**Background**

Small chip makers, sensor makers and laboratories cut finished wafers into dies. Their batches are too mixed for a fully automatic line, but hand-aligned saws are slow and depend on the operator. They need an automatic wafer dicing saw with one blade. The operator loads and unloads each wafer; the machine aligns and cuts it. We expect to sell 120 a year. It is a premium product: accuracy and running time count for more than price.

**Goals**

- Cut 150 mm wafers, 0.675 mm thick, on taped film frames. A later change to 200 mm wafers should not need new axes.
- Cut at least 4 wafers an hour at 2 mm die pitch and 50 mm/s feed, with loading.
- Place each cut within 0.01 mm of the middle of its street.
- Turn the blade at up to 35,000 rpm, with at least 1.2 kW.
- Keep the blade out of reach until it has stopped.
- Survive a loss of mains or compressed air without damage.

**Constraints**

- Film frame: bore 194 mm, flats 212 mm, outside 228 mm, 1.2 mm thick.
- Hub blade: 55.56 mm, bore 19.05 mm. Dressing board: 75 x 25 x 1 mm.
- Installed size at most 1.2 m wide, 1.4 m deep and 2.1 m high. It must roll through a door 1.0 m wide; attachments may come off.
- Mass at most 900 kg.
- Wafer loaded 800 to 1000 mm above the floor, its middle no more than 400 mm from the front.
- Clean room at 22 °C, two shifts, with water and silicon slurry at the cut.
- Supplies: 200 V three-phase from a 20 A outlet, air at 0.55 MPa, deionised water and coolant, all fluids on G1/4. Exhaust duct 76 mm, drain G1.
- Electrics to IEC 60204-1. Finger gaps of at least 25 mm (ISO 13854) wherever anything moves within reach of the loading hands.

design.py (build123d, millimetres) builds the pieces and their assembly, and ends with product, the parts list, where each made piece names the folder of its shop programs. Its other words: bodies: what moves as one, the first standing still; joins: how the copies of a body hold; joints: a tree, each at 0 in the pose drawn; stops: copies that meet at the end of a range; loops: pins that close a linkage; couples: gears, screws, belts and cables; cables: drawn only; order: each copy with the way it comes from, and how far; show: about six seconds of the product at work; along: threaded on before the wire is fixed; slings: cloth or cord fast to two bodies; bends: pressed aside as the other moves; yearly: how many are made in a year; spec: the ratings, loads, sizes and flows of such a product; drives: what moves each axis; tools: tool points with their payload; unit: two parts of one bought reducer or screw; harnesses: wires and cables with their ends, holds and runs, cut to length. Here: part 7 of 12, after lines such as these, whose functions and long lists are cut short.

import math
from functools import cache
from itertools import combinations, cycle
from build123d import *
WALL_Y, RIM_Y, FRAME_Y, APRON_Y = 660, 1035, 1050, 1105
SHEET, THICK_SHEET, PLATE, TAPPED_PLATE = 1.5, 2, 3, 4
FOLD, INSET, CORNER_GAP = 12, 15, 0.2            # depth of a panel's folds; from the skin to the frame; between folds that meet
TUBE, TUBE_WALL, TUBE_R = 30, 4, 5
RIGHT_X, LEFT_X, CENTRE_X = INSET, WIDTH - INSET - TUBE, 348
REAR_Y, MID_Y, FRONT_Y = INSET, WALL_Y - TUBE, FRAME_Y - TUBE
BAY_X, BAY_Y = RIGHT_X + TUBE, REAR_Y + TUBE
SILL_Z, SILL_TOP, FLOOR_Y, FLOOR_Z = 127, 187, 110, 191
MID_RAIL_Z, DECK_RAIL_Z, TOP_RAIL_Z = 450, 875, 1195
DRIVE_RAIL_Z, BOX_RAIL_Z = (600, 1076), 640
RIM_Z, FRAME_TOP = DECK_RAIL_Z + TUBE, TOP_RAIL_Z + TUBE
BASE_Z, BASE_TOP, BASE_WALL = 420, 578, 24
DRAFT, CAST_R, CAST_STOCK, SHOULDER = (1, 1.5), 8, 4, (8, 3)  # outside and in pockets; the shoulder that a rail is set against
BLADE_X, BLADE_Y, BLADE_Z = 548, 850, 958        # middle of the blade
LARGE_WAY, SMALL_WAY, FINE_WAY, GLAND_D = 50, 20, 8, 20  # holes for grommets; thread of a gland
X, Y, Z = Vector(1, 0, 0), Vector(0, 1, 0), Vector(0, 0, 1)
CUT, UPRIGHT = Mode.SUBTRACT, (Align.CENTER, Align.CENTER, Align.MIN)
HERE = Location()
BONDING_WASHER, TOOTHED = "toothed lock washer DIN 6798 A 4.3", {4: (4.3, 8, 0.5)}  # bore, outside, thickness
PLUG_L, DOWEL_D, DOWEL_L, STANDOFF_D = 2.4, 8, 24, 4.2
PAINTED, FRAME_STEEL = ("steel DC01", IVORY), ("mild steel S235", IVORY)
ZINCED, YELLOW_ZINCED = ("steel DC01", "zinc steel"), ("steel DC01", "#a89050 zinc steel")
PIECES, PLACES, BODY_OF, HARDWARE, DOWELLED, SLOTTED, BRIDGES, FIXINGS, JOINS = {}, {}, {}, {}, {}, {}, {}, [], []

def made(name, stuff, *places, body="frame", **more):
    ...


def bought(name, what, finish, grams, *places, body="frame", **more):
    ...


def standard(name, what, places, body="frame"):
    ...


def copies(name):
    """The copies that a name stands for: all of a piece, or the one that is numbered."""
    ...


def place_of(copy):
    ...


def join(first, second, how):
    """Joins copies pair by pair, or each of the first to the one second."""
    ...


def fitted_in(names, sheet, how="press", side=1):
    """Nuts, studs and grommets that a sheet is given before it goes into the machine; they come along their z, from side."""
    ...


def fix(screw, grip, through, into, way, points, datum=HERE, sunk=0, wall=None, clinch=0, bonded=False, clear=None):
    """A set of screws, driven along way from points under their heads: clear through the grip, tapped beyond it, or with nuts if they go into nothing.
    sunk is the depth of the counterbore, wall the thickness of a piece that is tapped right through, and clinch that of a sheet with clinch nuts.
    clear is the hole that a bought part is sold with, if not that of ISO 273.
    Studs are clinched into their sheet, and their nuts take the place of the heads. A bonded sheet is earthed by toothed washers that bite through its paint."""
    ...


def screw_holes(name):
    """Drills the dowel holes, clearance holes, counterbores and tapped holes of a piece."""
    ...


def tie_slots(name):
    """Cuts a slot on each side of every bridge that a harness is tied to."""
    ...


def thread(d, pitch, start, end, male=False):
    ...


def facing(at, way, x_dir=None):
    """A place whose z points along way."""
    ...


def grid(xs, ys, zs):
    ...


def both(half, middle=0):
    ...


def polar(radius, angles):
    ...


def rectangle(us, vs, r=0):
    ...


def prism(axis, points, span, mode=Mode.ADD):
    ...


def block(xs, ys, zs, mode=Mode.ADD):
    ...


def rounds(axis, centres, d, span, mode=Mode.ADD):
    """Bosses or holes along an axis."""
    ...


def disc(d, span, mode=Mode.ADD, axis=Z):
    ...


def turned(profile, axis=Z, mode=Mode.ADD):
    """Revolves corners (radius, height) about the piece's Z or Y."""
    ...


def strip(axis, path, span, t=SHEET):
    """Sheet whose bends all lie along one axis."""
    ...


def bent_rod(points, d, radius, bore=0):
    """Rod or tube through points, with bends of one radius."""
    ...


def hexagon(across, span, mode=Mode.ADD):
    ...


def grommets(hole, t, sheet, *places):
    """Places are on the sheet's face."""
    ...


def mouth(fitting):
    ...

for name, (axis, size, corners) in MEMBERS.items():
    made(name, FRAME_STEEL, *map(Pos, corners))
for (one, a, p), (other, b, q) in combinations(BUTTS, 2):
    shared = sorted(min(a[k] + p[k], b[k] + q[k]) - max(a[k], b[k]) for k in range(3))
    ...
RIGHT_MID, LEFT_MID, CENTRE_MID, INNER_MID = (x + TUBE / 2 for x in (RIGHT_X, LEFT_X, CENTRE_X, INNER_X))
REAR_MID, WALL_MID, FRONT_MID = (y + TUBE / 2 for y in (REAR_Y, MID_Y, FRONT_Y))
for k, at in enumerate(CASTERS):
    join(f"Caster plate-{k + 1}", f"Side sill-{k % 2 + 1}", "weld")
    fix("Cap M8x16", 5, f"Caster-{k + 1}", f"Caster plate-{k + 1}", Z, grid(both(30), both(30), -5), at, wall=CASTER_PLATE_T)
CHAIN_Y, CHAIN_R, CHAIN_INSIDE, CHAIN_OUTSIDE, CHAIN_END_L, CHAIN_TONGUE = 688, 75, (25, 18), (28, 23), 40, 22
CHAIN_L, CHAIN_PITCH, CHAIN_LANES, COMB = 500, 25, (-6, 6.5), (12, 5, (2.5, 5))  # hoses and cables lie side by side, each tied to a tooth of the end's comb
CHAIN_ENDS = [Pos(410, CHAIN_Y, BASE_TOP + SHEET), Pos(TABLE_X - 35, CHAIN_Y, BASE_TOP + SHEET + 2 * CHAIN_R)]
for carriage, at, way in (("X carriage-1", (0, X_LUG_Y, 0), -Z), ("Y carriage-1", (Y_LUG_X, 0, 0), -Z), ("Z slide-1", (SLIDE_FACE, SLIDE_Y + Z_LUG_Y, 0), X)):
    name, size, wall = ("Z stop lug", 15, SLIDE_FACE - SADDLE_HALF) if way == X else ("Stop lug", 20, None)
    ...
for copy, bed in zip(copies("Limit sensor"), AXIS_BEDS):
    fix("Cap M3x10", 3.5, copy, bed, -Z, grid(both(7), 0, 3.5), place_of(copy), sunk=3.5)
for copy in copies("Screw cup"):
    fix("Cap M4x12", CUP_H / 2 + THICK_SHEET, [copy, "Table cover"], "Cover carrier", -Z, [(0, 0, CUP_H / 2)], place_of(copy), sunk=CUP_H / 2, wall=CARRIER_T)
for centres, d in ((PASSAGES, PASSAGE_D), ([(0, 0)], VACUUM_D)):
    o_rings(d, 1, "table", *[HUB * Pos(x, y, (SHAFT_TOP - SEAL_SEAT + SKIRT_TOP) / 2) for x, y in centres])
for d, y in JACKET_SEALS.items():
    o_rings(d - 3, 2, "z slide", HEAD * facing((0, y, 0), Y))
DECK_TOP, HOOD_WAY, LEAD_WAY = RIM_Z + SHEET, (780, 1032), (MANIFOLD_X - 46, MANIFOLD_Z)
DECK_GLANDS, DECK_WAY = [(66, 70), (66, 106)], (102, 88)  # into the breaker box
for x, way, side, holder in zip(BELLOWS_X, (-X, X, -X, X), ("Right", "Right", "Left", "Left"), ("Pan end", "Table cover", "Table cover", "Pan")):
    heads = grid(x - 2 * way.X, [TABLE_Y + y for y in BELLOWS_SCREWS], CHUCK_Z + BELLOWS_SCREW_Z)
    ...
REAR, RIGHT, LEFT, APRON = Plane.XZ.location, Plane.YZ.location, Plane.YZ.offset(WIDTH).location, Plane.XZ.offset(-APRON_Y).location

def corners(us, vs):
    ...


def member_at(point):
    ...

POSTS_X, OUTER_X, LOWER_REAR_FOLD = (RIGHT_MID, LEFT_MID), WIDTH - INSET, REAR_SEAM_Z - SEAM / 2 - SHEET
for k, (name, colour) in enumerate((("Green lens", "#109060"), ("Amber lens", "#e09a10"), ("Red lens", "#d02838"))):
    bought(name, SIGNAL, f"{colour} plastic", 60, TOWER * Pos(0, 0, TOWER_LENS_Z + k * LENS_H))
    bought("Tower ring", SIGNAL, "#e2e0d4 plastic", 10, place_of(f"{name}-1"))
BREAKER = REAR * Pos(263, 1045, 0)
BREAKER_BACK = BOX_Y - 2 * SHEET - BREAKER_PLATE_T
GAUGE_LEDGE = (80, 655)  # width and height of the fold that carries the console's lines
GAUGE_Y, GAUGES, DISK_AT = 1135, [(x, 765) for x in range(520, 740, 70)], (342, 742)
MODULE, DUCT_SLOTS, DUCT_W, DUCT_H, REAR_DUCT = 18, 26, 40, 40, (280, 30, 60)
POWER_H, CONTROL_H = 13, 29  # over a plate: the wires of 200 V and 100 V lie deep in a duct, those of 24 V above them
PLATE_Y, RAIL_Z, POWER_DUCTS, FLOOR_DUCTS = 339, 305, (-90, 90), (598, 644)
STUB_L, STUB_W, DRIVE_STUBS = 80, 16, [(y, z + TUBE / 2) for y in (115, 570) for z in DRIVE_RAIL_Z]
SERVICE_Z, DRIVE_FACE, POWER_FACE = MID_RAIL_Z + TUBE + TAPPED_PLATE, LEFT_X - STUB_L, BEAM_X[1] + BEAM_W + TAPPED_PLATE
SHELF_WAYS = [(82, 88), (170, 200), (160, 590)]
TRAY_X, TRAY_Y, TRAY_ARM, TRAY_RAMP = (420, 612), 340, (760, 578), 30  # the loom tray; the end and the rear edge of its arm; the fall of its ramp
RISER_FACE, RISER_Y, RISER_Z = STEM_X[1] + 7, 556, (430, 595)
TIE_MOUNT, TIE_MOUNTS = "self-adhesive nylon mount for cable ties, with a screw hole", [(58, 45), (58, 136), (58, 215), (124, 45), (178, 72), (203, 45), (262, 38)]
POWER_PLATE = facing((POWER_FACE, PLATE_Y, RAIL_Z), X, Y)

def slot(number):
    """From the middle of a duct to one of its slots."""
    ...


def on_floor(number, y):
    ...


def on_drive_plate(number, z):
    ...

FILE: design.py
def make_drive_plate():
    with BuildPart() as p:
        prism(X, rectangle((100, MID_Y + 8), (DRIVE_RAIL_Z[0] + 5, DRIVE_RAIL_Z[1] + TUBE - 5), 3), (-TAPPED_PLATE, 0))
        rounds(X, [tuple(at.position)[1:] for at in PLACES["Standoff"]], STANDOFF_D, (-TAPPED_PLATE, 0), CUT)
        tie_slots("Drive plate")
        screw_holes("Drive plate")
    return p.part


def make_drive_stub():
    with BuildPart() as p:
        block((0, STUB_L), both(STUB_W / 2), both(STUB_W / 2))
        screw_holes("Drive stub")
    return p.part


def make_service_shelf():
    with BuildPart() as p:
        prism(Z, rectangle((BAY_X + 2, CENTRE_X - 2), (REAR_Y + 2, WALL_Y), 3), (-TAPPED_PLATE, 0))
        rounds(Z, SHELF_WAYS, LARGE_WAY, (-TAPPED_PLATE, 0), CUT)
        tie_slots("Service shelf")
        screw_holes("Service shelf")
    return p.part


def make_tie_mount():
    with BuildPart() as p:
        prism(Z, rectangle(both(6), both(10), 3), (0, 2.5))
        prism(Y, [(-6, 2.5), (6, 2.5), (6, 7, 2), (-6, 7, 2)], (0, 7))
        block(both(3), (0, 7), (2.5, 5), CUT)
        rounds(Z, [(0, -5)], 4, (0, 2.5), CUT)
    return p.part


def make_loom_tray():
    """Its ramp and arm lead the lines of Z and the microscope over the exhaust pipe; their plugs lie on it, and their loops hang from its rear edge."""
    end, back = TRAY_ARM
    with BuildPart() as p:
        strip(Y, [(TRAY_X[0], FOLD), (TRAY_X[0], -SHEET), (TRAY_X[1], -SHEET), (TRAY_X[1], FOLD)], (TRAY_Y, back - 40))
        block((TRAY_X[0] + 4, TRAY_X[1] - 4), (back - 40, WALL_Y - 5), (-SHEET, 0))
        strip(Y, [(TRAY_X[1] - 4, -SHEET), (end, -SHEET), (end + TRAY_RAMP, -SHEET - TRAY_RAMP)], (back, WALL_Y - 5))
        tie_slots("Loom tray")
        screw_holes("Loom tray")
    return p.part


def make_riser_plate():
    """Holds the lines on their way up past the base."""
    with BuildPart() as p:
        strip(Z, [(RISER_FACE, RISER_Y), (RISER_FACE, WALL_Y), (OUTER_X - 3, WALL_Y)], RISER_Z, THICK_SHEET)
        tie_slots("Riser plate")
        screw_holes("Riser plate")
    return p.part


def make_duct_cover():
    """Its barbs snap into the grooves of a duct."""
    half = [(DUCT_W / 2 + u, v) for u, v in ((0.05, 0), (0.05, -2), (-0.5, -2), (0.05, -3.8), (0.05, -5), (1.3, -5), (1.3, 1.3))]
    with BuildPart() as p:
        prism(X, half + [(-u, v) for u, v in half[::-1]], both(DUCT_SLOTS * MODULE / 2))
    return p.part


def make_panel_duct():
    with BuildPart() as p:
        block(both(DUCT_SLOTS * MODULE / 2), both(DUCT_W / 2), (0, DUCT_H))
        block(both(DUCT_SLOTS * MODULE / 2), both(DUCT_W / 2 - 1.5), (2.5, DUCT_H), CUT)
        with Locations(*grid([slot(k) for k in range(DUCT_SLOTS)], 0, DUCT_H)):
            Box(MODULE - 6, DUCT_W, 2 * (DUCT_H - 6), mode=CUT)
        with Locations(*grid(0, both(DUCT_W / 2), DUCT_H - 3)):  # grooves for the cover
            Box(DUCT_SLOTS * MODULE, 1.2, 2, mode=CUT)
        screw_holes("Panel duct")
    return p.part


def make_wiring_duct():
    length, width, height = REAR_DUCT
    with BuildPart() as p:
        block(both(length / 2), both(width / 2), (-height, 0))  # with its cover on
        block(both(length / 2), both(width / 2 - 2), (2 - height, -2), CUT)
        with Locations(*grid(range(-120, 121, 20), 0, -32)):
            Box(8, width, 40, mode=CUT)
        screw_holes("Wiring duct")
    return p.part


DUCT_MID = (DUCT_SLOTS - 1) / 2
made("Power plate", ZINCED, POWER_PLATE)
made("Drive plate", ZINCED, Pos(DRIVE_FACE, 0, 0))
for stub in made("Drive stub", FRAME_STEEL, *[Pos(DRIVE_FACE, y, z) for y, z in DRIVE_STUBS]):
    join(stub, member_at(place_of(stub).position + X * (STUB_L + 1)), "weld")
made("Service shelf", ("steel DC01", "#56525a paint"), Pos(0, 0, SERVICE_Z))
made("Loom tray", ZINCED, Pos(0, 0, TOP_RAIL_Z))
made("Riser plate", ZINCED, HERE)
bought("Panel duct", "slotted wiring duct 40 x 40 x 468", "#b4bccc plastic", 90, *[POWER_PLATE * Pos(0, v, 0) for v in POWER_DUCTS],
       *[on_floor(DUCT_MID, y) for y in FLOOR_DUCTS])
bought("Wiring duct", "slotted wiring duct 30 x 60 x 280", "#b4bccc plastic", 110, Pos(510, REAR_MID, MID_RAIL_Z))
bought("Duct cover", "snap-on cover 40 x 468 for a wiring duct", "#b4bccc plastic", 40, *[at * Pos(0, 0, DUCT_H) for at in PLACES["Panel duct"]], material="PVC")
SHELF_MOUNTS = bought("Tie mount", TIE_MOUNT, "white plastic", 1, *[Pos(x, y, SERVICE_Z) for x, y in TIE_MOUNTS], material="PA6")
join("Duct cover", "Panel duct", "snap")
join("Tie mount", "Service shelf", "glue")
grommets(LARGE_WAY, TAPPED_PLATE, "Service shelf", *[Pos(x, y, SERVICE_Z) for x, y in SHELF_WAYS])
fix("Button M4x10", TAPPED_PLATE, "Power plate", "Base beam-2", -Z, grid(both(215), (30, 60), 0), POWER_PLATE)
for stub in copies("Drive stub"):
    fix("Cap M5x16", TAPPED_PLATE, "Drive plate", stub, X, [(-TAPPED_PLATE, 0, 0)], place_of(stub))
fix("Button M4x10", TAPPED_PLATE, "Service shelf", ["Rear mid rail", "Shelf cross rail"], -Z, grid((90, 195, 300), REAR_MID, SERVICE_Z) + grid((90, 300), WALL_MID, SERVICE_Z))
fix("Button M4x8", SHEET, "Loom tray", "Wall rail", Z, grid((480, 590, 700), WALL_MID, TOP_RAIL_Z - SHEET))
fix("Button M4x8", THICK_SHEET, "Riser plate", "Left mid post", -Y, grid(LEFT_MID, WALL_Y + THICK_SHEET, (RISER_Z[0] + 20, RISER_Z[1] - 20)))
fix("Button M4x8", 2, "Wiring duct", "Rear mid rail", Z, grid(both(110), 0, -2), place_of("Wiring duct-1"))
for k, copy in enumerate(copies("Panel duct")):
    fix("Button M3x6", 2.5, copy, ("Power plate", "Floor plate")[k // 2], -Z, grid(both(10 * MODULE), 0, 2.5), place_of(copy))

# ---------------------------------------------------------------- switchgear, snapped on a rail to IEC 60715
RAIL_W, RAIL_H, GEAR_L, TERMINAL_L = 35, 7.5, 90, 60
# Each device: its first slot and its modules
SWITCHGEAR = {"Drive protector-1": (0, 3), "Drive protector-2": (3, 3), "Contactor-2": (6, 3), "Contactor-1": (9, 3), "Safety relay-1": (12, 2), "Standstill monitor-1": (14, 1),
              "Control protector-1": (15, 2), "Control protector-2": (17, 2), "Terminal strip-1": (19, 7)}


def make_mounting_rail():
    with BuildPart() as p:
        strip(X, [(-RAIL_W / 2, RAIL_H - 1), (-13.5, RAIL_H - 1, 0.5), (-13.5, 0, 0.5), (13.5, 0, 0.5), (13.5, RAIL_H - 1, 0.5), (RAIL_W / 2, RAIL_H - 1)], both(DUCT_SLOTS * MODULE / 2), 1)
        screw_holes("Mounting rail")
    return p.part


def rail_device(name, length, shoulder, nose, top, poles):
    """A stepped case whose claws grip the rail, with a row of terminal screws on each shoulder."""
    half = SWITCHGEAR[f"{name}-1"][1] * MODULE / 2
    side = [(RAIL_W / 2 + 0.05, RAIL_H), (RAIL_W / 2 + 0.05, RAIL_H - 1), (RAIL_W / 2 - 0.6, RAIL_H - 1), (RAIL_W / 2 + 1, 3), (length / 2, 3), (length / 2, shoulder), (nose / 2, shoulder), (nose / 2, top)]
    prism(X, side + [(-u, v) for u, v in side[::-1]], both(half - 0.1))
    rounds(Z, [((2 * k + 1) * half / poles - half, v) for k in range(poles) for v in both(length / 2 - 9)], min(7, 1.3 * half / poles), (shoulder - 6, shoulder), CUT)


def protector(name, poles):
    with BuildPart() as p:
        rail_device(name, GEAR_L, 52, 45, 75, poles)
        prism(X, [(-4, 75), (8, 75), (13, 83), (7, 85)], both(poles * MODULE / 2 - 3))  # toggle
    return p.part


def make_drive_protector():
    return protector("Drive protector", 3)


def make_control_protector():
    return protector("Control protector", 2)


def make_contactor():
    with BuildPart() as p:
        rail_device("Contactor", GEAR_L, 68, 40, 92, 4)
        block(both(10), both(4), (86, 92), CUT)  # shows the armature
    return p.part


def make_safety_relay():
    with BuildPart() as p:
        rail_device("Safety relay", GEAR_L, 72, 50, 95, 6)
        rounds(Z, [(8, v) for v in (-10, 0, 10)], 3, (95, 96))  # lamps
    return p.part


def make_standstill_monitor():
    with BuildPart() as p:
        rail_device("Standstill monitor", GEAR_L, 72, 50, 95, 3)
        rounds(Z, [(0, v) for v in both(8)], 3, (95, 96))  # lamps
    return p.part


def make_terminal_strip():
    with BuildPart() as p:
        rail_device("Terminal strip", TERMINAL_L, 40, 22, 48, 21)
    return p.part


bought("Mounting rail", "top-hat rail 35 x 7.5 x 468", "zinc steel", 160, POWER_PLATE)
fix("Button M4x6", 1, "Mounting rail", "Power plate", -Z, grid((slot(0), 0, -slot(0)), -5, 1), POWER_PLATE)
for name, what, finish, grams in (("Drive protector", "circuit breaker, three poles 250 V 10 A", "#dcdcd8 plastic", 330), ("Contactor", "contactor, three poles 20 A, auxiliary and mirror contact, coil 24 V, terminals for two wires", "#50545a plastic", 450),
                                  ("Safety relay", "safety relay 24 V, three inputs of two channels, with feedback loop and contacts that open after 0 to 10 s", "#d8b020 plastic", 260),
                                  ("Standstill monitor", "safe standstill monitor 24 V, two channels, sensing the motor's voltage", "#d8b020 plastic", 130),
                                  ("Control protector", "circuit breaker, two poles 250 V 10 A", "#dcdcd8 plastic", 220),
                                  ("Terminal strip", "21 screw terminals 4 mm2 with bridges: 200 V, 100 V, earth and 0 V, two of them with fuses of 4 A and 2 A for 24 V", "#9a9c9e plastic", 320)):
    bought(name, what, finish, grams, *[POWER_PLATE * Pos(slot(first + (count - 1) / 2), 0, 0) for copy, (first, count) in sorted(SWITCHGEAR.items()) if copy.startswith(name)], material="PA6")
    join(name, "Mounting rail", "snap")

# ---------------------------------------------------------------- electrical and air units, each on a flange with two or four screws
EAR, SOCKET_PROUD, AXIS_DRIVE_Z = 14, 2, 765
# Each unit: what it is, finish, grams, size, the plate that it is screwed to, places
UNITS = {
    "Transformer": ("isolating transformer 200 V to 100 V, 1.5 kVA", "#3a3a3c paint", 21000, (180, 160, 175), "Floor plate", [on_floor(1, 330)]),
    "Line filter": ("three-phase line filter 250 V 20 A", "zinc steel", 1400, (70, 150, 60), "Floor plate", [on_floor(9, 330)]),
    "Power supply": ("power supply 24 V 300 W with 5 V and 12 V outputs", "aluminium", 1900, (190, 95, 100), "Floor plate", [on_floor(18, 470)]),
    "Controller": ("industrial computer with motion and vision cards, 100 V 200 W", "zinc steel", 14000, (430, 280, 177), "Floor plate", [on_floor(10, 835)]),
    "Spindle inverter": ("high-frequency inverter 200 V 2.2 kVA with braking chopper", "aluminium", 3600, (260, 150, 80), "Drive plate", [on_drive_plate(7, 980)]),
    "Braking resistor": ("aluminium-clad braking resistor 100 ohm 100 W, 5 kJ a stop", "aluminium", 250, (40, 140, 30), "Drive plate", [on_drive_plate(15.7, 980)]),
    "Servo drive": ("servo drive 200 V 400 W, supply plug with two clamps a pole", "#d0d0cc plastic", 1200, (110, 130, 55), "Drive plate", [on_drive_plate(k, AXIS_DRIVE_Z) for k in (23, 16)]),
    "Stepper drive": ("five-phase microstep drive 200 V 1.4 A, supply plug with two clamps a pole", "black paint", 900, (110, 130, 45), "Drive plate", [on_drive_plate(k, AXIS_DRIVE_Z) for k in (2, 9)]),
    "Water separator": ("vacuum water separator 1 l with vent valve and drain cock", "#6c6c78 plastic", 900, (90, 90, 135), "Service shelf", [Pos(265, 110, SERVICE_Z)]),
    "Air filter set": ("regulator with 5, 0.3 and 0.1 um filters, G1/4", "#d0d0cc paint", 1500, (60, 160, 230), "Service shelf", [Pos(95, 360, SERVICE_Z)]),
    "Air receiver": ("stainless air receiver 3 l, 1 MPa, with a non-return valve in its inlet", "stainless steel", 2100, (110, 150, 200), "Service shelf", [Pos(265, 548, SERVICE_Z)]),
    "Valve island": ("six solenoid valves 24 V 1 W on a manifold, with two vacuum ejectors and their non-return valves", "#d0d0cc plastic", 1000, (80, 150, 60), "Service shelf", [Pos(250, 340, SERVICE_Z)]),
    "Water valve": ("solenoid valve for pure water G1/4, 24 V 6 W", "stainless steel", 450, (45, 60, 85), "Cross sill-1",
                    [facing((690, FLOOR_Y, (SILL_Z + SILL_TOP) / 2), -Y, Z)]),  # beside the ports, lower than all that is live
}
# Each kind of socket or terminal block: its face along and across the row, and how far its plug or ferrule stands out
CONNECTORS = {"ferrule": (30, 12, 5), "screw": (0, 0, 2), "ring M4": (0, 0, 11), "ring M5": (0, 0, 11), "spade 2.8": (0, 0, 12), "lead": (8, 8, 0), "C13": (27, 20, 44), "RJ45": (16, 14, 22), "USB-A": (16, 8, 24), "USB-B": (13, 12, 24),
              "D-sub 9": (31, 13, 34), "D-sub 15": (40, 13, 34), "D-sub 37": (70, 13, 34), "push-pull": (14, 14, 34), "M8 3": (10, 10, 30), "M12 8": (14, 14, 40), "M12 power": (14, 14, 40),
              "pluggable 3.81 4": (17, 10, 10), "pluggable 5.08 2": (12, 12, 10), "pluggable 5.08 3": (17, 12, 10), "pluggable 5.08 4": (22, 12, 10), "pluggable 5.08 6": (32, 12, 10),
              "JST XH 3": (10, 6, 3), "Dupont 2x8": (21, 5, 14), "Micro-Fit 2": (7, 7, 8), "Micro-Fit 3": (10, 7, 8), "Micro-Fit 2x2": (8, 8, 8), "Micro-Fit 2x3": (11, 8, 8), "Micro-Fit 2x4": (14, 8, 8),
              "Micro-Fit 2x5": (17, 8, 8), "Mini-Fit 3": (14, 6, 11), "Mini-Fit 2x2": (10, 10, 11), "Mini-Fit 2x3": (14, 10, 11)}
CARD_SOCKETS = {"12 V": "Mini-Fit 2x2", "100 V": "C13", "relay": "pluggable 3.81 4", "brushes": "Micro-Fit 3", "light": "Micro-Fit 2", "camera": "push-pull", "scale": "D-sub 9",
                "axes": "RJ45", "spindle": "RJ45", "monitor": "D-sub 15", "board": "D-sub 37"}  # on the controller's end, which faces the left panels
DRIVE_SOCKETS = {"supply": ("pluggable 5.08 4", -Y, 24, 14), "command": ("RJ45", Y, 33, 32), "command on": ("RJ45", Y, -33, 32)}
# Each socket: its kind, the face that it is in, its place along that face, and its height
SOCKETS_OF = {
    "Transformer": {"200 V": ("ferrule", Y, MODULE, POWER_H), "100 V": ("ferrule", Y, 3 * MODULE, POWER_H), "lamp": ("ferrule", -Y, -MODULE, POWER_H)},
    "Line filter": {"line": ("ferrule", -Y, 0, POWER_H), "load": ("ferrule", Y, 0, POWER_H)},
    "Power supply": {"100 V": ("ferrule", Y, -4 * MODULE, POWER_H), "12 V": ("ferrule", Y, 2 * MODULE, CONTROL_H), "24 V": ("ferrule", Y, 4 * MODULE, CONTROL_H)},
    "Controller": {name: (by, X, 24 * (k - 5), 22 if k < 3 else 55) for k, (name, by) in enumerate(CARD_SOCKETS.items())} | {"keypad": ("D-sub 15", Y, 130, 150), "disk": ("USB-A", Y, 90, 150)},
    "Spindle inverter": {"motor": ("pluggable 5.08 4", -Y, -96, 55), "sense": ("pluggable 5.08 3", -Y, -50, 14), "supply": ("pluggable 5.08 4", -Y, -4, 14), "command": ("RJ45", -Y, 60, 62),
                         "resistor": ("pluggable 5.08 2", -Y, 100, 14)},
    "Braking resistor": {"leads": ("lead", -Y, -13, 14)},
    "Servo drive": DRIVE_SOCKETS | {"motor": ("pluggable 5.08 4", -Y, -24, 36), "encoder": ("Micro-Fit 2x5", Y, 8, 20)},
    "Stepper drive": DRIVE_SOCKETS | {"motor": ("pluggable 5.08 6", -Y, -24, 34)},
    "Valve island": {"coils": ("D-sub 9", Y, 20, 16)},
    "Water valve": {"coil": ("M8 3", X, 0, 65)},
}
# Every push-in fitting: its mouth, the way that it faces, and its tube
PORTS_OF = {
    "Water separator": {"ejector": ((-20, 57, 110), Y, 6), "wafer": ((25, 25, 147), Z, 6), "gauge": ((-25, 25, 147), Z, 4)},
    "Air filter set": {"in": ((0, -92, 150), -Y, 10), "out": ((0, 92, 150), Y, 10), "spindle": ((37, 53, 150), X, 6), "spindle gauge": ((0, 53, 177), Z, 4), "gauge": ((0, 0, 177), Z, 4)},
    "Air receiver": {"in": ((0, -110, 150), -Y, 6), "out": ((87, 0, 150), X, 6)},
    "Valve island": {"in": ((-22, 87, 14), Y, 10), "pilot": ((-28, -87, 14), -Y, 6), "purge": ((-14, -87, 14), -Y, 6), "ejector": ((20, -87, 42), -Y, 6), "chuck": ((44, -56, 42), X, 6),
                     "puff": ((52, 0, 14), X, 4), "shut": ((52, 20, 14), X, 4), "open": ((52, 40, 14), X, 4), "curtain": ((52, 60, 14), X, 6)},
    "Water valve": {"in": ((14, -42, 12), -Y, 10), "out": ((-14, -42, 12), -Y, 10), "curtain": ((-14, -42, 30), -Y, 6), "gauge": ((14, -42, 30), -Y, 4)},
}
for name, (what, finish, grams, size, plate, places) in UNITS.items():
    for copy in bought(name, what, finish, grams, *places):
        fix("Button M6x10" if grams > 5000 else "Button M4x6", 2, copy, plate, -Z, grid(both(size[0] / 2 - 10) if grams >= 1500 else 0, both((size[1] + EAR) / 2), 2), place_of(copy),
            clinch=TAPPED_PLATE * (grams > 5000))


def socket_seat(name, label):
    """The mouth of a unit's socket, with x along its row."""
    (_, out, along, height), (w, l, _) = SOCKETS_OF[name][label], UNITS[name][3]
    if out == X:
        return facing((w / 2 + SOCKET_PROUD, along, height), out, Z)
    return facing((along, out.Y * (l / 2 + SOCKET_PROUD), height), out, X)


def flange(name):
    """A unit's flange, sockets and fittings; gives its half width, half length and height."""
    w, l, h = UNITS[name][3]
    block(both(w / 2), both(l / 2 + EAR), (0, 2))
    screw_holes(name)
    for at, way, tube in PORTS_OF.get(name, {}).values():
        with Locations(facing(at, way) * Pos(0, 0, -8)):
            Cylinder(tube / 2 + 3, 16)
    for label, (by, *_) in SOCKETS_OF.get(name, {}).items():
        with Locations(socket_seat(name, label) * Pos(0, 0, -5)):
            Box(*CONNECTORS[by][:2], 10)
    return w / 2, l / 2, h


def slots(points, size):
    with Locations(*points):
        Box(*size, mode=CUT)


def make_transformer():
    with BuildPart() as p:
        x, y, h = flange("Transformer")
        block(both(x), both(40), (2, h))  # core
        prism(Z, rectangle(both(60), both(y - 8), 25), (35, h - 35))  # windings
        block((0, 72), (40, y), (2, 35))  # terminals
        block((-36, 0), (-y, -40), (2, 35))
    return p.part


def make_line_filter():
    with BuildPart() as p:
        x, y, h = flange("Line filter")
        prism(Y, [(-x, 2), (x, 2), (x, h, 6), (-x, h, 6)], both(y - 14))
        block(both(x - 5), both(y), (2, 36))  # terminals
    return p.part


def make_power_supply():
    with BuildPart() as p:
        x, y, h = flange("Power supply")
        block(both(x), both(y), (2, h))
        slots(grid(range(-80, 81, 16), both(22), h), (6, 32, 10))
    return p.part


def make_controller():
    with BuildPart() as p:
        x, y, h = flange("Controller")
        block(both(x), both(y), (2, h))
        slots(grid(range(-9 * MODULE, 10 * MODULE, 2 * MODULE), -y, 105), (2, 4, 130))  # in the side
        slots(grid(range(-160, 161, 40), 0, h), (12, 200, 6))
    return p.part


def finned(name, sink):
    """A case on a heat sink, whose fins lie along the draught of the fans."""
    with BuildPart() as p:
        x, y, h = flange(name)
        prism(Z, rectangle(both(x), both(y), 3), (2, h))
        slots(grid(0, range(15 - int(y), int(y) - 14, 10), 3 + sink / 2), (2 * x, 7, sink))
        block((x - 45, x - 10), (y - 30, y - 12), (h - 1, h), CUT)  # display
    return p.part


def make_spindle_inverter():
    return finned("Spindle inverter", 40)


def make_braking_resistor():
    with BuildPart() as p:
        x, y, h = flange("Braking resistor")
        block(both(x), both(y), (2, h))
        slots(grid(range(-12, 13, 8), 0, h), (4, 2 * y - 24, 6))
    return p.part


def make_servo_drive():
    return finned("Servo drive", 18)


def make_stepper_drive():
    return finned("Stepper drive", 12)


def make_water_separator():
    with BuildPart() as p:
        x, y, h = flange("Water separator")
        block(both(x - 1), both(y - 1), (2, h - 10))
        prism(Z, rectangle(both(x), both(y), 2), (h - 10, h))
        rounds(Z, corners(both(x - 7), both(y - 7)), 7, (h, h + 3))  # screws of the lid
        bent_rod([(0, 0, h), (0, 0, 222), VENT_VALVE.position], 8, 20)
        u, end, v = DRAIN_COCK.position
        rounds(Y, [(u, v)], 12, (end, 1 - y))  # drain cock, behind the notch of the rear panel
        block(both(10, u), both(2, end + 12), (v + 4, v + 14))
        with Locations(VENT_VALVE):  # opened by hand, it lets air in while the water runs out
            Cylinder(7, 10, align=UPRIGHT)
            with Locations((0, 0, 10)):
                Box(30, 30, 40, align=UPRIGHT)
                Cylinder(13, 52, align=UPRIGHT)
                Cylinder(10, 68, align=UPRIGHT)
    return p.part


def make_air_filter_set():
    with BuildPart() as p:
        x, y, h = flange("Air filter set")
        stages = [(0, -53), (0, 0), (0, 53)]
        block((-x, 5 - x), both(y), (2, 165))
        block(both(25), both(y), (135, 165))
        rounds(Z, stages, 42, (40, 135))  # bowls
        rounds(Z, stages, 12, (22, 40))  # their drains
        rounds(Z, stages[:1], 36, (165, h))  # regulator
        rounds(X, [(-53, 150)], 40, (25, 42))  # its gauge
    return p.part


def make_air_receiver():
    """If the supply is lost, it keeps the spindle's bearings above 0.25 MPa while the inverter brakes."""
    with BuildPart() as p:
        _, r, h = flange("Air receiver")
        (_, inlet, z), _, _ = PORTS_OF["Air receiver"]["in"]
        turned([(0, 6), (r, 6, 35), (r, h, 35), (0, h)])
        disc(1.4 * r, (2, 20))  # foot ring
        rounds(Y, [(0, z)], 18, (inlet + 8, 0))  # non-return valve
    return p.part


def make_valve_island():
    with BuildPart() as p:
        x, y, h = flange("Valve island")
        block(both(x), both(y), (2, 28))
        with Locations(*grid(0, range(-30, 61, 18), 44)):
            Box(70, 15, 32)
        block(both(32), (-y, -45), (28, h - 5))  # ejectors
        rounds(Z, [(u, -60) for u in both(18)], 18, (h - 5, h + 35))  # their silencers
    return p.part


def make_water_valve():
    with BuildPart() as p:
        x, y, h = flange("Water valve")
        prism(Z, rectangle(both(x), both(y), 5), (2, 38))
        disc(22, (38, h + 6))
        prism(Z, rectangle(both(17), both(17), 6), (45, h))  # coil
    return p.part


def make_mains_plug():
    with BuildPart() as p:
        prism(X, rectangle(both(22), both(22), 12), (30, 95))
        disc(24, (0, 30), axis=X)
        rounds(X, polar(11, range(45, 360, 90)), 5, (95, 115))
    return p.part


def make_cable_gland():
    with BuildPart() as p:
        hexagon(24, (0, 4))
        turned([(0, -9), (GLAND_D / 2, -9), (GLAND_D / 2, 7), (12, 7), (12, 26, 5), (0, 26)])
        disc(12, (-9, 26), CUT)
    return p.part


def make_gland_nut():
    with BuildPart() as p:
        hexagon(26, (-5, 0))
        disc(GLAND_D, (-5, 0), CUT)
    return p.part


GLANDS, VENT_VALVE = [Pos(x, y, DECK_TOP) for x, y in DECK_GLANDS], facing((-32, 0, 246), Vector(-4, 0, 3))
DRAIN_COCK = facing((22, -69, 14), -Y)
bought("Mains plug", "locking plug, three poles and earth, 250 V 20 A", "black plastic", 160, Pos(530, 320, FLOOR_Z + 22))
bought("Cable gland", "cable gland M20 with cord grip for 10 to 14", "black plastic", 10, *GLANDS, threads=[thread(GLAND_D, 1.5, (0, 0, 0), (0, 0, -9), male=True)])
bought("Gland nut", "locking ring M20 x 1.5", "black plastic", 3, *[at * Pos(0, 0, -SHEET) for at in GLANDS], threads=[thread(GLAND_D, 1.5, (0, 0, 0), (0, 0, -5))])
join("Mains plug", "Floor plate", "rests")

# ---------------------------------------------------------------- interface board: opto-coupled inputs and 24 V drivers between the controller and the machine
BOARD_SIZE, BOARD_T, BOARD_LIFT = (160, 100), 1.6, 8
BOARD_HOLES = [(x, y) for x in (-75, 0, 75) for y in both(45)]
BOARD = on_drive_plate(21.5, 985) * Pos(0, 0, BOARD_LIFT)
SOCKET_ROWS = {-36: ("X home", "X end", "Y home", "Y end", "setup", "pressure", "water", "valves"), 36: ("Z top", "Z bottom", "breakage", "coolant", "brake", "light", "tower", "fans")}
SOCKETS = {name: ((k - 3.5) * MODULE, y) for y, names in SOCKET_ROWS.items() for k, name in enumerate(names)} | {"controller": (-70, 0), "supply": (71, 0)}


def make_interface_board():
    with BuildPart() as p:
        prism(Z, rectangle(both(BOARD_SIZE[0] / 2), both(BOARD_SIZE[1] / 2)), (0, BOARD_T))
        screw_holes("Interface board")
    return p.part


def make_standoff(length):
    with BuildPart() as p:
        turned(rectangle((1.5, STANDOFF_D / 2), (0, length)))
    return p.part


made("Interface board", ("FR4", "green plastic"), BOARD)
fitted_in(standard("Standoff", f"STANDOFF M3x{TAPPED_PLATE + BOARD_LIFT}", [BOARD * Pos(x, y, -BOARD_LIFT - TAPPED_PLATE) for x, y in BOARD_HOLES]), "Drive plate", side=-1)
fix("Button M3x6", BOARD_T, "Interface board", "Standoff", -Z, [(x, y, BOARD_T) for x, y in BOARD_HOLES], BOARD)

# ---------------------------------------------------------------- earth: a welded stud on breaker plate, door, frame, pan and shelf, and a screw in the base
EARTH_STUDS = {"Breaker plate": BREAKER * Pos(-70, 60, -BREAKER_BACK) * Rot(0, 0, 180), "Breaker door": REAR * facing((190, 925, -SHEET), -Z, X),
               "Floor plate": Pos(770, 700, FLOOR_Z) * Rot(0, 0, -90), "Pan back": facing((745, WALL_Y - SHEET, 815), -Y, -Z), "Shelf": facing((170, 100, FRAME_TOP), -Z, -X)}
STUD_COLLAR, LUG_T, TOOTHED_T, EARTH_FIXINGS = 1, 0.8, TOOTHED[4][2], {}


def make_earth_stud():
    with BuildPart() as p:
        turned([(0, 0), (4.5, 0), (4.5, STUD_COLLAR), (2, STUD_COLLAR), (2, 9.5), (1.5, 10), (0, 10)])
    return p.part


def make_toothed_washer(d):
    bore, outside, t = TOOTHED[d]
    with BuildPart() as p:
        turned(rectangle((bore / 2, outside / 2), (0, t)))
        with PolarLocations(outside / 2, 10):
            Box(0.3 * outside, 0.8, 2, mode=CUT)
    return p.part


EARTH_LUGS = {piece: at * Pos(0, 0, STUD_COLLAR) for piece, at in EARTH_STUDS.items()} | {"Main base": Pos(725, 625, BASE_TOP)}
for piece, at in EARTH_LUGS.items():
    body = BODY_OF[f"{piece}-1"]
    EARTH_FIXINGS[piece] = bought("Bonding washer", BONDING_WASHER, "stainless steel", 0.15, at * Pos(0, 0, LUG_T), body=body, material="stainless spring steel 301")
    if piece in EARTH_STUDS:
        fitted_in(bought("Earth stud", "earth weld stud M4 x 10", "stainless steel", 2, EARTH_STUDS[piece], body=body, material="stainless steel 304",
                         threads=[thread(4, 0.7, (0, 0, STUD_COLLAR), (0, 0, 10), male=True)]), piece, "weld")
        EARTH_FIXINGS[piece] += standard("Nut M4", "ISO4032 M4", [at * Pos(0, 0, LUG_T + TOOTHED_T)], body)
    else:
        fix("Button M4x10", LUG_T + TOOTHED_T, EARTH_FIXINGS[piece], piece, -Z, [(0, 0, LUG_T + TOOTHED_T)], at)

# ---------------------------------------------------------------- harnesses: ends, holds, runs and what lies in them
HARNESSES, STUCK = [], {}
SLOTTED_SHEETS = ("Floor plate", "Drive plate", "Riser plate", "Service shelf", "Fan plate", "Loom tray", "Chain trough", "Carriage anchor", "Connector tray", "Gauge plate", "Tail bracket")
WIRE_D = {0.2: 1.4, 0.5: 1.7, 0.75: 2.3, 1: 2.6, 1.5: 3, 2.5: 3.7, 4: 4.2}  # over the insulation, by mm2
CORE_COLOURS = "white brown green yellow grey pink blue red black violet grey-pink red-blue white-green brown-green white-yellow".split()  # DIN 47100
STIFF, TIE_PITCH = 6, 145  # a line stays straight so far from each stop; ties stand no farther apart than this
MARKED = "numbered sleeve, and cut to reach its own socket"

class Stop:
    """An end or a hold. Its lines run along way; a tie lifts them by half their thickness along up."""

    def __init__(self, name, at, way, up=None, is_end=False, **words):
        self.name, self.at, self.way, self.up, self.is_end, self.words = name, Vector(at), Vector(way).normalized(), up or Vector(), is_end, words


def plain(value):
    if isinstance(value, dict):
        return {key: plain(v) for key, v in value.items()}
    return [round(v, 2) + 0.0 for v in value] if isinstance(value, Vector) else value


def spaced(first, last):
    """Where the ties of a straight stretch stand."""
    steps = math.ceil(abs(last - first) / TIE_PITCH)
    return [round(first + (last - first) * k / steps) for k in range(steps + 1)]


def at_place(place, *point):
    return list((place * Pos(point)).position)


def on_head(x, y, z):
    return BLADE_X + x, BLADE_Y + y, BLADE_Z + z


def end_on(piece, label, by, at, out, **words):
    return Stop(f"{piece} {label}".strip(), at, out, is_end=True, on=copies(piece)[0], by=by, **words)


def lead(piece, at, out, label="", by="lead", **words):
    """Where a lead leaves a unit, in the unit's own coordinates."""
    seat = Plane(place_of(copies(piece)[0]) * facing(at, out))
    return end_on(piece, label, by, seat.origin, seat.z_dir, **words)


@cache
def plug(unit, label, **words):
    copy = copies(unit)[0]
    name = copy.rpartition("-")[0]
    seat, by = Plane(place_of(copy) * socket_seat(name, label)), SOCKETS_OF[name][label][0]
    return end_on(unit, label, by, seat.origin, seat.z_dir, row=seat.x_dir, **{"ferrule": {"pitch": 6}, "lead": {}}.get(by, {"keyed": MARKED}), **words)


@cache
def on_board(label, **words):
    return Stop(f"Board {label}", at_place(BOARD, *SOCKETS[label], BOARD_T + 9), X, is_end=True, board="Interface board-1", ref=f"J{list(BOARD_NETS).index(label) + 1}", keyed=MARKED, **words)


def clamps(copy, side, height, pins):
    """Terminals at the top (1) or bottom (-1) of a device on the rail. Each pin has its place in modules; together they use the slot of the duct that is nearest."""
    first, edge = SWITCHGEAR[copy][0], side * (TERMINAL_L if copy == "Terminal strip-1" else GEAR_L) / 2
    middle = first + round(sum(pins.values()) / len(pins))
    return end_on(copy, " ".join(pins) + " top" * (side > 0 and copy == "Terminal strip-1"), "ferrule", at_place(POWER_PLATE, slot(middle), edge, height), Z * side,
                  pins={pin: Vector(at_place(POWER_PLATE, slot(first + at), edge, height)) for pin, at in pins.items()})


@cache
def poles(copy, side):
    return clamps(copy, side, POWER_H, {str(2 * k + 1 + (side < 0)): k for k in range(SWITCHGEAR[copy][1])})


@cache
def terminals(side, *numbers, height=POWER_H):
    return clamps("Terminal strip-1", side, height, {str(number): (number - 2) / 3 for number in numbers})


@cache
def contacts(copy, side, module, *groups):
    """The small terminals of one module: an end for each group of pins."""
    pins = " ".join(groups).split()
    return [clamps(copy, side, CONTROL_H, {pin: module + (pins.index(pin) + 0.5) / len(pins) - 0.5 for pin in group.split()}) for group in groups]


@cache
def earth(piece, **words):
    seat, on = Plane(EARTH_LUGS[piece]), f"Earth stud-{list(EARTH_STUDS).index(piece) + 1}" if piece in EARTH_STUDS else f"{piece}-1"
    return Stop(f"{piece} earth", seat.origin, seat.x_dir, is_end=True, on=on, by="ring M4", row=seat.z_dir, **words)


def inline(label, by, at, way, first, second, **words):
    """A plug pair between two harnesses; way leads from the first to the second."""
    return [Stop(label, at, Vector(way) * side, is_end=True, by=by, mates=f"{other.name}.{label}", keyed=MARKED, **words) for side, other in ((-1, second), (1, first))]


def stripped(label, at, along, by="strip", **words):
    return Stop(label, at, along, is_end=True, by=by, **words)


@cache
def port(unit, label):
    return lead(unit, *PORTS_OF[unit][label][:2], label, "fitting")


@cache
def nipple(fitting, **words):
    return end_on(fitting, "", "fitting", mouth(fitting).position, Plane(mouth(fitting)).z_dir, **words)


def tie(piece, at, up, along, **words):
    """A cable tie, at a point on the face of a piece: round a tube or bar, or through two slots of a sheet."""
    if piece in SLOTTED_SHEETS:
        BRIDGES.setdefault(piece, []).append(facing(at, up, along))
    return Stop("tie", at, along, Vector(up).normalized(), tie=copies(piece)[0], **words)


def ties(piece, points, up, along, **words):
    return [tie(piece, at, up, along, **words) for at in points]

def mount(piece, at, up, along, screwed=False, **words):
    """A tie on a mount, for faces that can have no slots; at the end of a loop that moves, the mount is screwed on."""
    seat = facing(at, up, along)
    copy, = bought("Tie mount", TIE_MOUNT, "white plastic", 1, seat * Pos(0, -3.5, 0), body=BODY_OF[copies(piece)[0]], material="PA6")
    STUCK.setdefault(piece, []).append(copy)
    if screwed:
        fix("Button M3x10", 2.5, copy, piece, -Z, [(0, -5, 2.5)], place_of(copy), clear=4)
    else:
        join(copy, piece, "glue")
    return tie(copy, at_place(seat, 0, 0, 7), up, along, **words)


def gripped(copy, at, along):
    return Stop("grip", at, along, by=copy)


def fork(at, along):
    return Stop("fork", at, along)


def fair_curve(first, points, last):
    """The arcs, as Bezier polygons, of a line that leaves its two stops along their ways and passes the points between; a stop is (place, way, may be reversed)."""
    places = [first[0], *points, last[0]]
    legs = [(b - a).normalized() for a, b in zip(places, places[1:])]
    out, back = (-way if either and way.dot(leg) < 0 else way for (_, way, either), leg in ((first, legs[0]), (last, -legs[-1])))
    ways, places = [out, *[(a + b).normalized() for a, b in zip(legs, legs[1:])], -back], [first[0] + out * STIFF, *points, last[0] + back * STIFF]
    return [(a, a + u * ((b - a).length / (1.5 + 1.5 * max(u.dot(leg), 0))), b - v * ((b - a).length / (1.5 + 1.5 * max(v.dot(leg), 0))), b)
            for a, b, u, v, leg in zip(places, places[1:], ways, ways[1:], legs)]


class Harness:
    """A tree of runs, laid after the step that puts a copy or a group."""

    def __init__(self, name, after, **words):
        self.name, self.after, self.words, self.runs, self.lines, self.wires, self.cables = name, after, words, [], [], [], []
        HARNESSES.append(self)

    def run(self, last, *steps, **words):
        """Stops in turn. Between two may stand points that the fitter leads it by, and the free length of a loop that moves."""
        points, length = [], 0
        for step in steps:
            if isinstance(step, Stop):
                self.runs.append((last, step, points, length, self.words | words))
                last, points, length = step, [], 0
            elif isinstance(step, int):
                length = step
            else:
                points.append(Vector(step))

    def dress(self, *steps, **words):
        self.run(*steps, dressed=True, **words)

    def duct(self, copy, lane, onward=(), backward=(), mouths=()):
        """Runs in a slotted duct, for ends whose wires go on along it or back; gives a fork in each mouth (-1, 1) by which the bundle leaves."""
        place, mouth_at, stubs = place_of(copy), DUCT_SLOTS * MODULE // 2 + STIFF, {}
        for side, ends in ((1, onward), (-1, backward)):
            for end in ends:
                u, v, _ = map(round, (place.inverse() * Pos(end.at)).position)
                before_slot = at_place(place, u, math.copysign(DUCT_W / 2 + 5, v), lane[1])
                stubs.setdefault(min(u + side * MODULE, mouth_at), []).append((end, before_slot, at_place(place, u, *lane)))
        stations, trunk = sorted({*stubs, *[side * mouth_at for side in mouths]}), []
        for u in stations:
            if u in (stations[0], stations[-1]) and abs(u) < mouth_at and len(stubs[u]) == 1:
                trunk += stubs[u]
                continue
            trunk.append((fork(at_place(place, u, *lane), Plane(place).x_dir),))
            for stub in stubs.get(u, []):
                self.dress(*stub, *trunk[-1])
        for first, last, start, end in zip(trunk, trunk[1:], stations, stations[1:]):
            self.dress(*first, *last[::-1], **{"in": copy} if end - start > 3 * MODULE else {})
        return [trunk[-(side > 0)][0] for side in mouths]

    def wire(self, nets, size, amps, first, last, from_pins=None, to_pins=None):
        """Single wires, one for each net; pins that aren't named are taken in their order."""
        (mm2, colour), nets = size, nets.split()
        pins = [named.split() if named else list(end.words.get("pins", range(1, len(nets) + 1))) for end, named in ((first, from_pins), (last, to_pins))]
        for net, a, b in zip(nets, *pins):
            shade = {"PE": "green-yellow", "N100": "white"}.get(net, colour)
            self.wires.append([net, f"{first.name}.{a}", f"{last.name}.{b}", f"{mm2} mm2 {shade}", amps * (net != "PE")])
            self.lines.append((first, last, WIRE_D[mm2]))

    def cable(self, kind, first, last, nets="", amps=0, from_pins=1, to_pins=1):
        """A jacketed cable or a hose; its cores go to the pins that are named, or to those from a number on."""
        (what, d, *colours), nets = kind, nets.split()
        pins = [named.split() if isinstance(named, str) else range(named, named + len(nets)) for named in (from_pins, to_pins)]
        cores = [[net, str(a), str(b), *(("green-yellow", 0) if net == "PE" else (colour, amps))] for net, a, b, colour in zip(nets, *pins, colours + CORE_COLOURS)]
        self.cables.append({"kind": what, "d": d, "from": first.name, "to": last.name} | ({"cores": cores} if cores else {"amps": amps} if amps else {}))
        self.lines.append((first, last, d))

    def hose(self, kind, *steps):
        self.run(*steps)
        self.cable(kind, steps[0], steps[-1])

    def way_between(self, here, goal, before=None):
        if here is goal:
            return [here]
        for a, b, *_ in self.runs:
            if here in (a, b) and before not in (a, b) and (rest := self.way_between(b if here is a else a, goal, here)):
                return [here, *rest]
        return []

    def places(self):
        """Where the middle of the bundle lies at each stop."""
        passing = {stop: [] for run in self.runs for stop in run[:2]}
        for first, last, d in self.lines:
            for stop in self.way_between(first, last):
                passing[stop].append(d)
        return {stop: stop.at + stop.up * (min(sum(ds), 1.2 * math.hypot(*ds)) / 2) for stop, ds in passing.items()}

    def curves(self):
        starts = {}
        for stop, at in self.places().items():
            by, turned_to = stop.words.get("by"), stop.words.get("exit")
            reach = CONNECTORS[by][2] if by in CONNECTORS and "drawn" not in stop.words else 0
            starts[stop] = (at + (stop.way * 0.65 + turned_to * 0.2 if turned_to else stop.way) * reach, turned_to or stop.way, not stop.is_end or by in ("strip", "splice"))
        return [fair_curve(starts[a], points, starts[b]) for a, b, points, *_ in self.runs]

    def listing(self):
        places, ends, holds, names, runs = self.places(), {}, {}, {}, []
        for stop, at in places.items():
            names[stop] = stop.name if stop.is_end else f"{stop.name} {len(holds) + 1}"
            way = "out" if stop.is_end and stop.words.get("by") not in ("strip", "splice") else "along"
            (ends if stop.is_end else holds)[names[stop]] = plain(stop.words | ({} if "board" in stop.words else {"at": at, way: stop.way}))
        for (a, b, points, length, words), arcs in zip(self.runs, self.curves()):
            if not length and not words.get("dressed"):
                length = 2 * STIFF + math.ceil(sum(Edge.make_bezier(*arc).length for arc in arcs) - 0.05)
            runs.append({"via": [names[a], length, *map(plain, points), names[b]]} | {word: value for word, value in words.items() if value})
        return {"name": self.name, "after": self.after, "ends": ends, "holds": holds, "runs": runs, "wires": self.wires, "cables": self.cables}


# ---------------------------------------------------------------- wiring
# Single wires, in the colours of IEC 60204-1: mm2 and colour. Behind the 20 A breaker 4, behind a 10 A protector 1.5, behind a fuse of 24 V 0.75 or less
FEED, BRANCH, AC_100, DC, DC_SIGNAL, DC_FINE = (4, "black"), (1.5, "black"), (1.5, "red"), (0.75, "blue"), (0.5, "blue"), (0.2, "blue")
# Cables: kind, diameter, and the colours of their first cores
PHASES, SENSOR_CORES = ("brown", "black", "grey"), ("brown", "blue", "black")
MAINS, CORD, LAMP_CORD = ("4x4 grey cable 600 V", 12, *PHASES), ("3x1.5 cable", 7, "brown", "blue"), ("2x1.5 cable", 6, "brown", "black")
SPINDLE_LEAD, SERVO_LEAD, STEPPER_LEAD = ("4x0.75 screened robot cable", 6.8, *PHASES), ("4x0.5 screened robot cable", 6.2, *PHASES), ("6x0.34 screened robot cable", 6, "blue", "red", "orange", "green", "black")
ENCODER_LEAD, SCALE_LEAD, CAMERA_LEAD = ("8x0.14 screened twisted-pair robot cable", 5.4), ("8x0.08 screened twisted-pair robot cable", 4.5), ("6x0.14 screened twisted-pair robot cable", 5)
SENSOR_LEAD, WET_LEAD, PAIR, SCREENED_PAIR = ("3x0.2 cable", 2.8, *SENSOR_CORES), ("3x0.2 PUR robot cable", 3.4, *SENSOR_CORES), ("2x0.2 robot cable", 3, "brown", "blue"), ("2x0.2 screened cable", 3.4)
STOP_LEAD, PATCH, BUS, VIDEO, USB = ("4x0.34 cable", 4.4), ("Cat6 patch cable", 5), ("34x0.14 screened twisted-pair cable", 9), ("VGA cable", 6), ("USB cable", 4)
FOUR_CORE, SIX_CORE, SEVEN_CORE, KEY_LEAD = ("4x0.2 cable", 4), ("6x0.2 cable", 4.6), ("7x0.2 cable", 4.8), ("15x0.14 cable", 6.2)
AIR_MAIN, AIR, FINE_TUBE = ("PU hose 10x7", 10), ("PU hose 6x4", 6), ("grey PU hose 4x2.5", 4)
WATER_MAIN, WATER, PALE_HOSE, DRAIN_HOSE = ("green PU hose 10x7", 10), ("green PU hose 6x4", 6), ("white PU hose 6x4", 6), ("white PU hose 8x5", 8)
# The nets of the board's sockets from pin 1 on, in the order of their references
BOARD_NETS = {"supply": "INLET GND", "controller": "", "fans": "+24V GND"} | {
    name: "+24V GND " + " ".join(f"IN{k}_K" for k in inputs) for name, inputs in (
        ("X home", [1]), ("X end", [2]), ("Y home", [3]), ("Y end", [4]), ("setup", [5]), ("pressure", range(6, 10)), ("coolant", [10]), ("breakage", [11]), ("Z bottom", [12]), ("Z top", [13]))} | {
    name: "+24V " + " ".join(f"LOAD{k}" for k in outputs) for name, outputs in (("water", [1]), ("valves", range(2, 8)), ("brake", [8]), ("light", [9]), ("tower", range(10, 13)))}
ENCODER_NETS, STEPPER_NETS = "5V 0V A+ A- B+ B- Z+ Z-", "A B C D E PE"

LOW_DUCT, TOP_DUCT, POWER_FLOOR, SIGNAL_FLOOR = copies("Panel duct")
Y_AMP, Z_AMP, THETA_AMP, X_AMP = AXIS_DRIVES = ["Stepper drive-1", "Stepper drive-2", "Servo drive-2", "Servo drive-1"]  # from the rear
K1, K2, RELAY, STANDSTILL, TOP, LOW = "Contactor-1", "Contactor-2", "Safety relay-1", "Standstill monitor-1", 1, -1
LOW_Z, TOP_Z = (RAIL_Z + v for v in POWER_DUCTS)
POWER_X, CONTROL_X = POWER_FACE + POWER_H, POWER_FACE + CONTROL_H
MOTOR_LANE, LOOM_LANE, Z_LANE, CONTROL_LANE, EARTH_LANE = 572, 598, 616, 627, 645  # y of the lines that rise beside the left mid post
FAN_FACE, SHELF_UNDER, JUNCTION_Z = BAY_Y + THICK_SHEET, SERVICE_Z - TAPPED_PLATE, CHAIN_ENDS[0].position.Z
HOSE_LENGTHS, HOSE_CROWN, HOSE_BOW = (400, 400, 400, 375), Vector(0, 100, 82), Vector(0, 15, 110)  # the arches from the manifold to the wheel cover, over their two ends
SLOPE = math.tan(math.radians(DRAFT[0]))  # of the castings' sides
PANEL_DONE, AXES_IN, HEAD_ON = "Terminal strip-1", "Interface board-1", "Loom tray-1"  # steps of the order


def of(owner, nets):
    return " ".join(net if net == "PE" else f"{owner}_{net}" for net in nets.split())


def on_plate(y, z, along, **words):
    return ties("Drive plate", grid(DRIVE_FACE, y, z), X, along, **words)


def on_riser(y):
    return ties("Riser plate", grid(RISER_FACE, y, (RISER_Z[0] + 15, RISER_Z[1] - 25)), X, Z)


def on_tray(x, y, along):
    return tie("Loom tray", (x, y, TOP_RAIL_Z), Z, along, after=HEAD_ON)


def on_ledge(x, lane):
    return ties("Gauge plate", grid(x, GAUGE_Y - GAUGE_LEDGE[0] + 14 + 22 * lane, GAUGE_LEDGE[1] + SHEET), Z, X)


def over_pipe(y):
    """From the top of the drive plate round the exhaust pipe, up the tray's ramp and along its arm."""
    ramp = Vector(TRAY_ARM[0] + TRAY_RAMP / 2, y, TOP_RAIL_Z - SHEET - TRAY_RAMP / 2) + (X + Z).normalized() * SHEET
    return (800, y, 1130), tie("Loom tray", ramp, X + Z, Z - X, after=HEAD_ON), (740, y, TOP_RAIL_Z + 12), on_tray(680, y, X)


def in_shelf(hole, dx=0, dy=0):
    return SHELF_WAYS[hole][0] + dx, SHELF_WAYS[hole][1] + dy, SERVICE_Z - TAPPED_PLATE / 2


def through_shelf(hole, dx=0, dy=0):
    x, y, z = in_shelf(hole, dx, dy)
    return grid(x, y, both(10, z))


def chain_run(harness, lane):
    """Through the drag chain; gives the ties at its fixed and at its moving end."""
    behind = CHAIN_END_L + COMB[0] // 2
    ends = [tie(copy, at_place(place_of(copy), -behind, CHAIN_LANES[lane], COMB[2][1]), Z, X) for copy in copies("Chain end")]
    harness.run(ends[0], CHAIN_L + 2 * behind, ends[1], chain=True)
    return ends
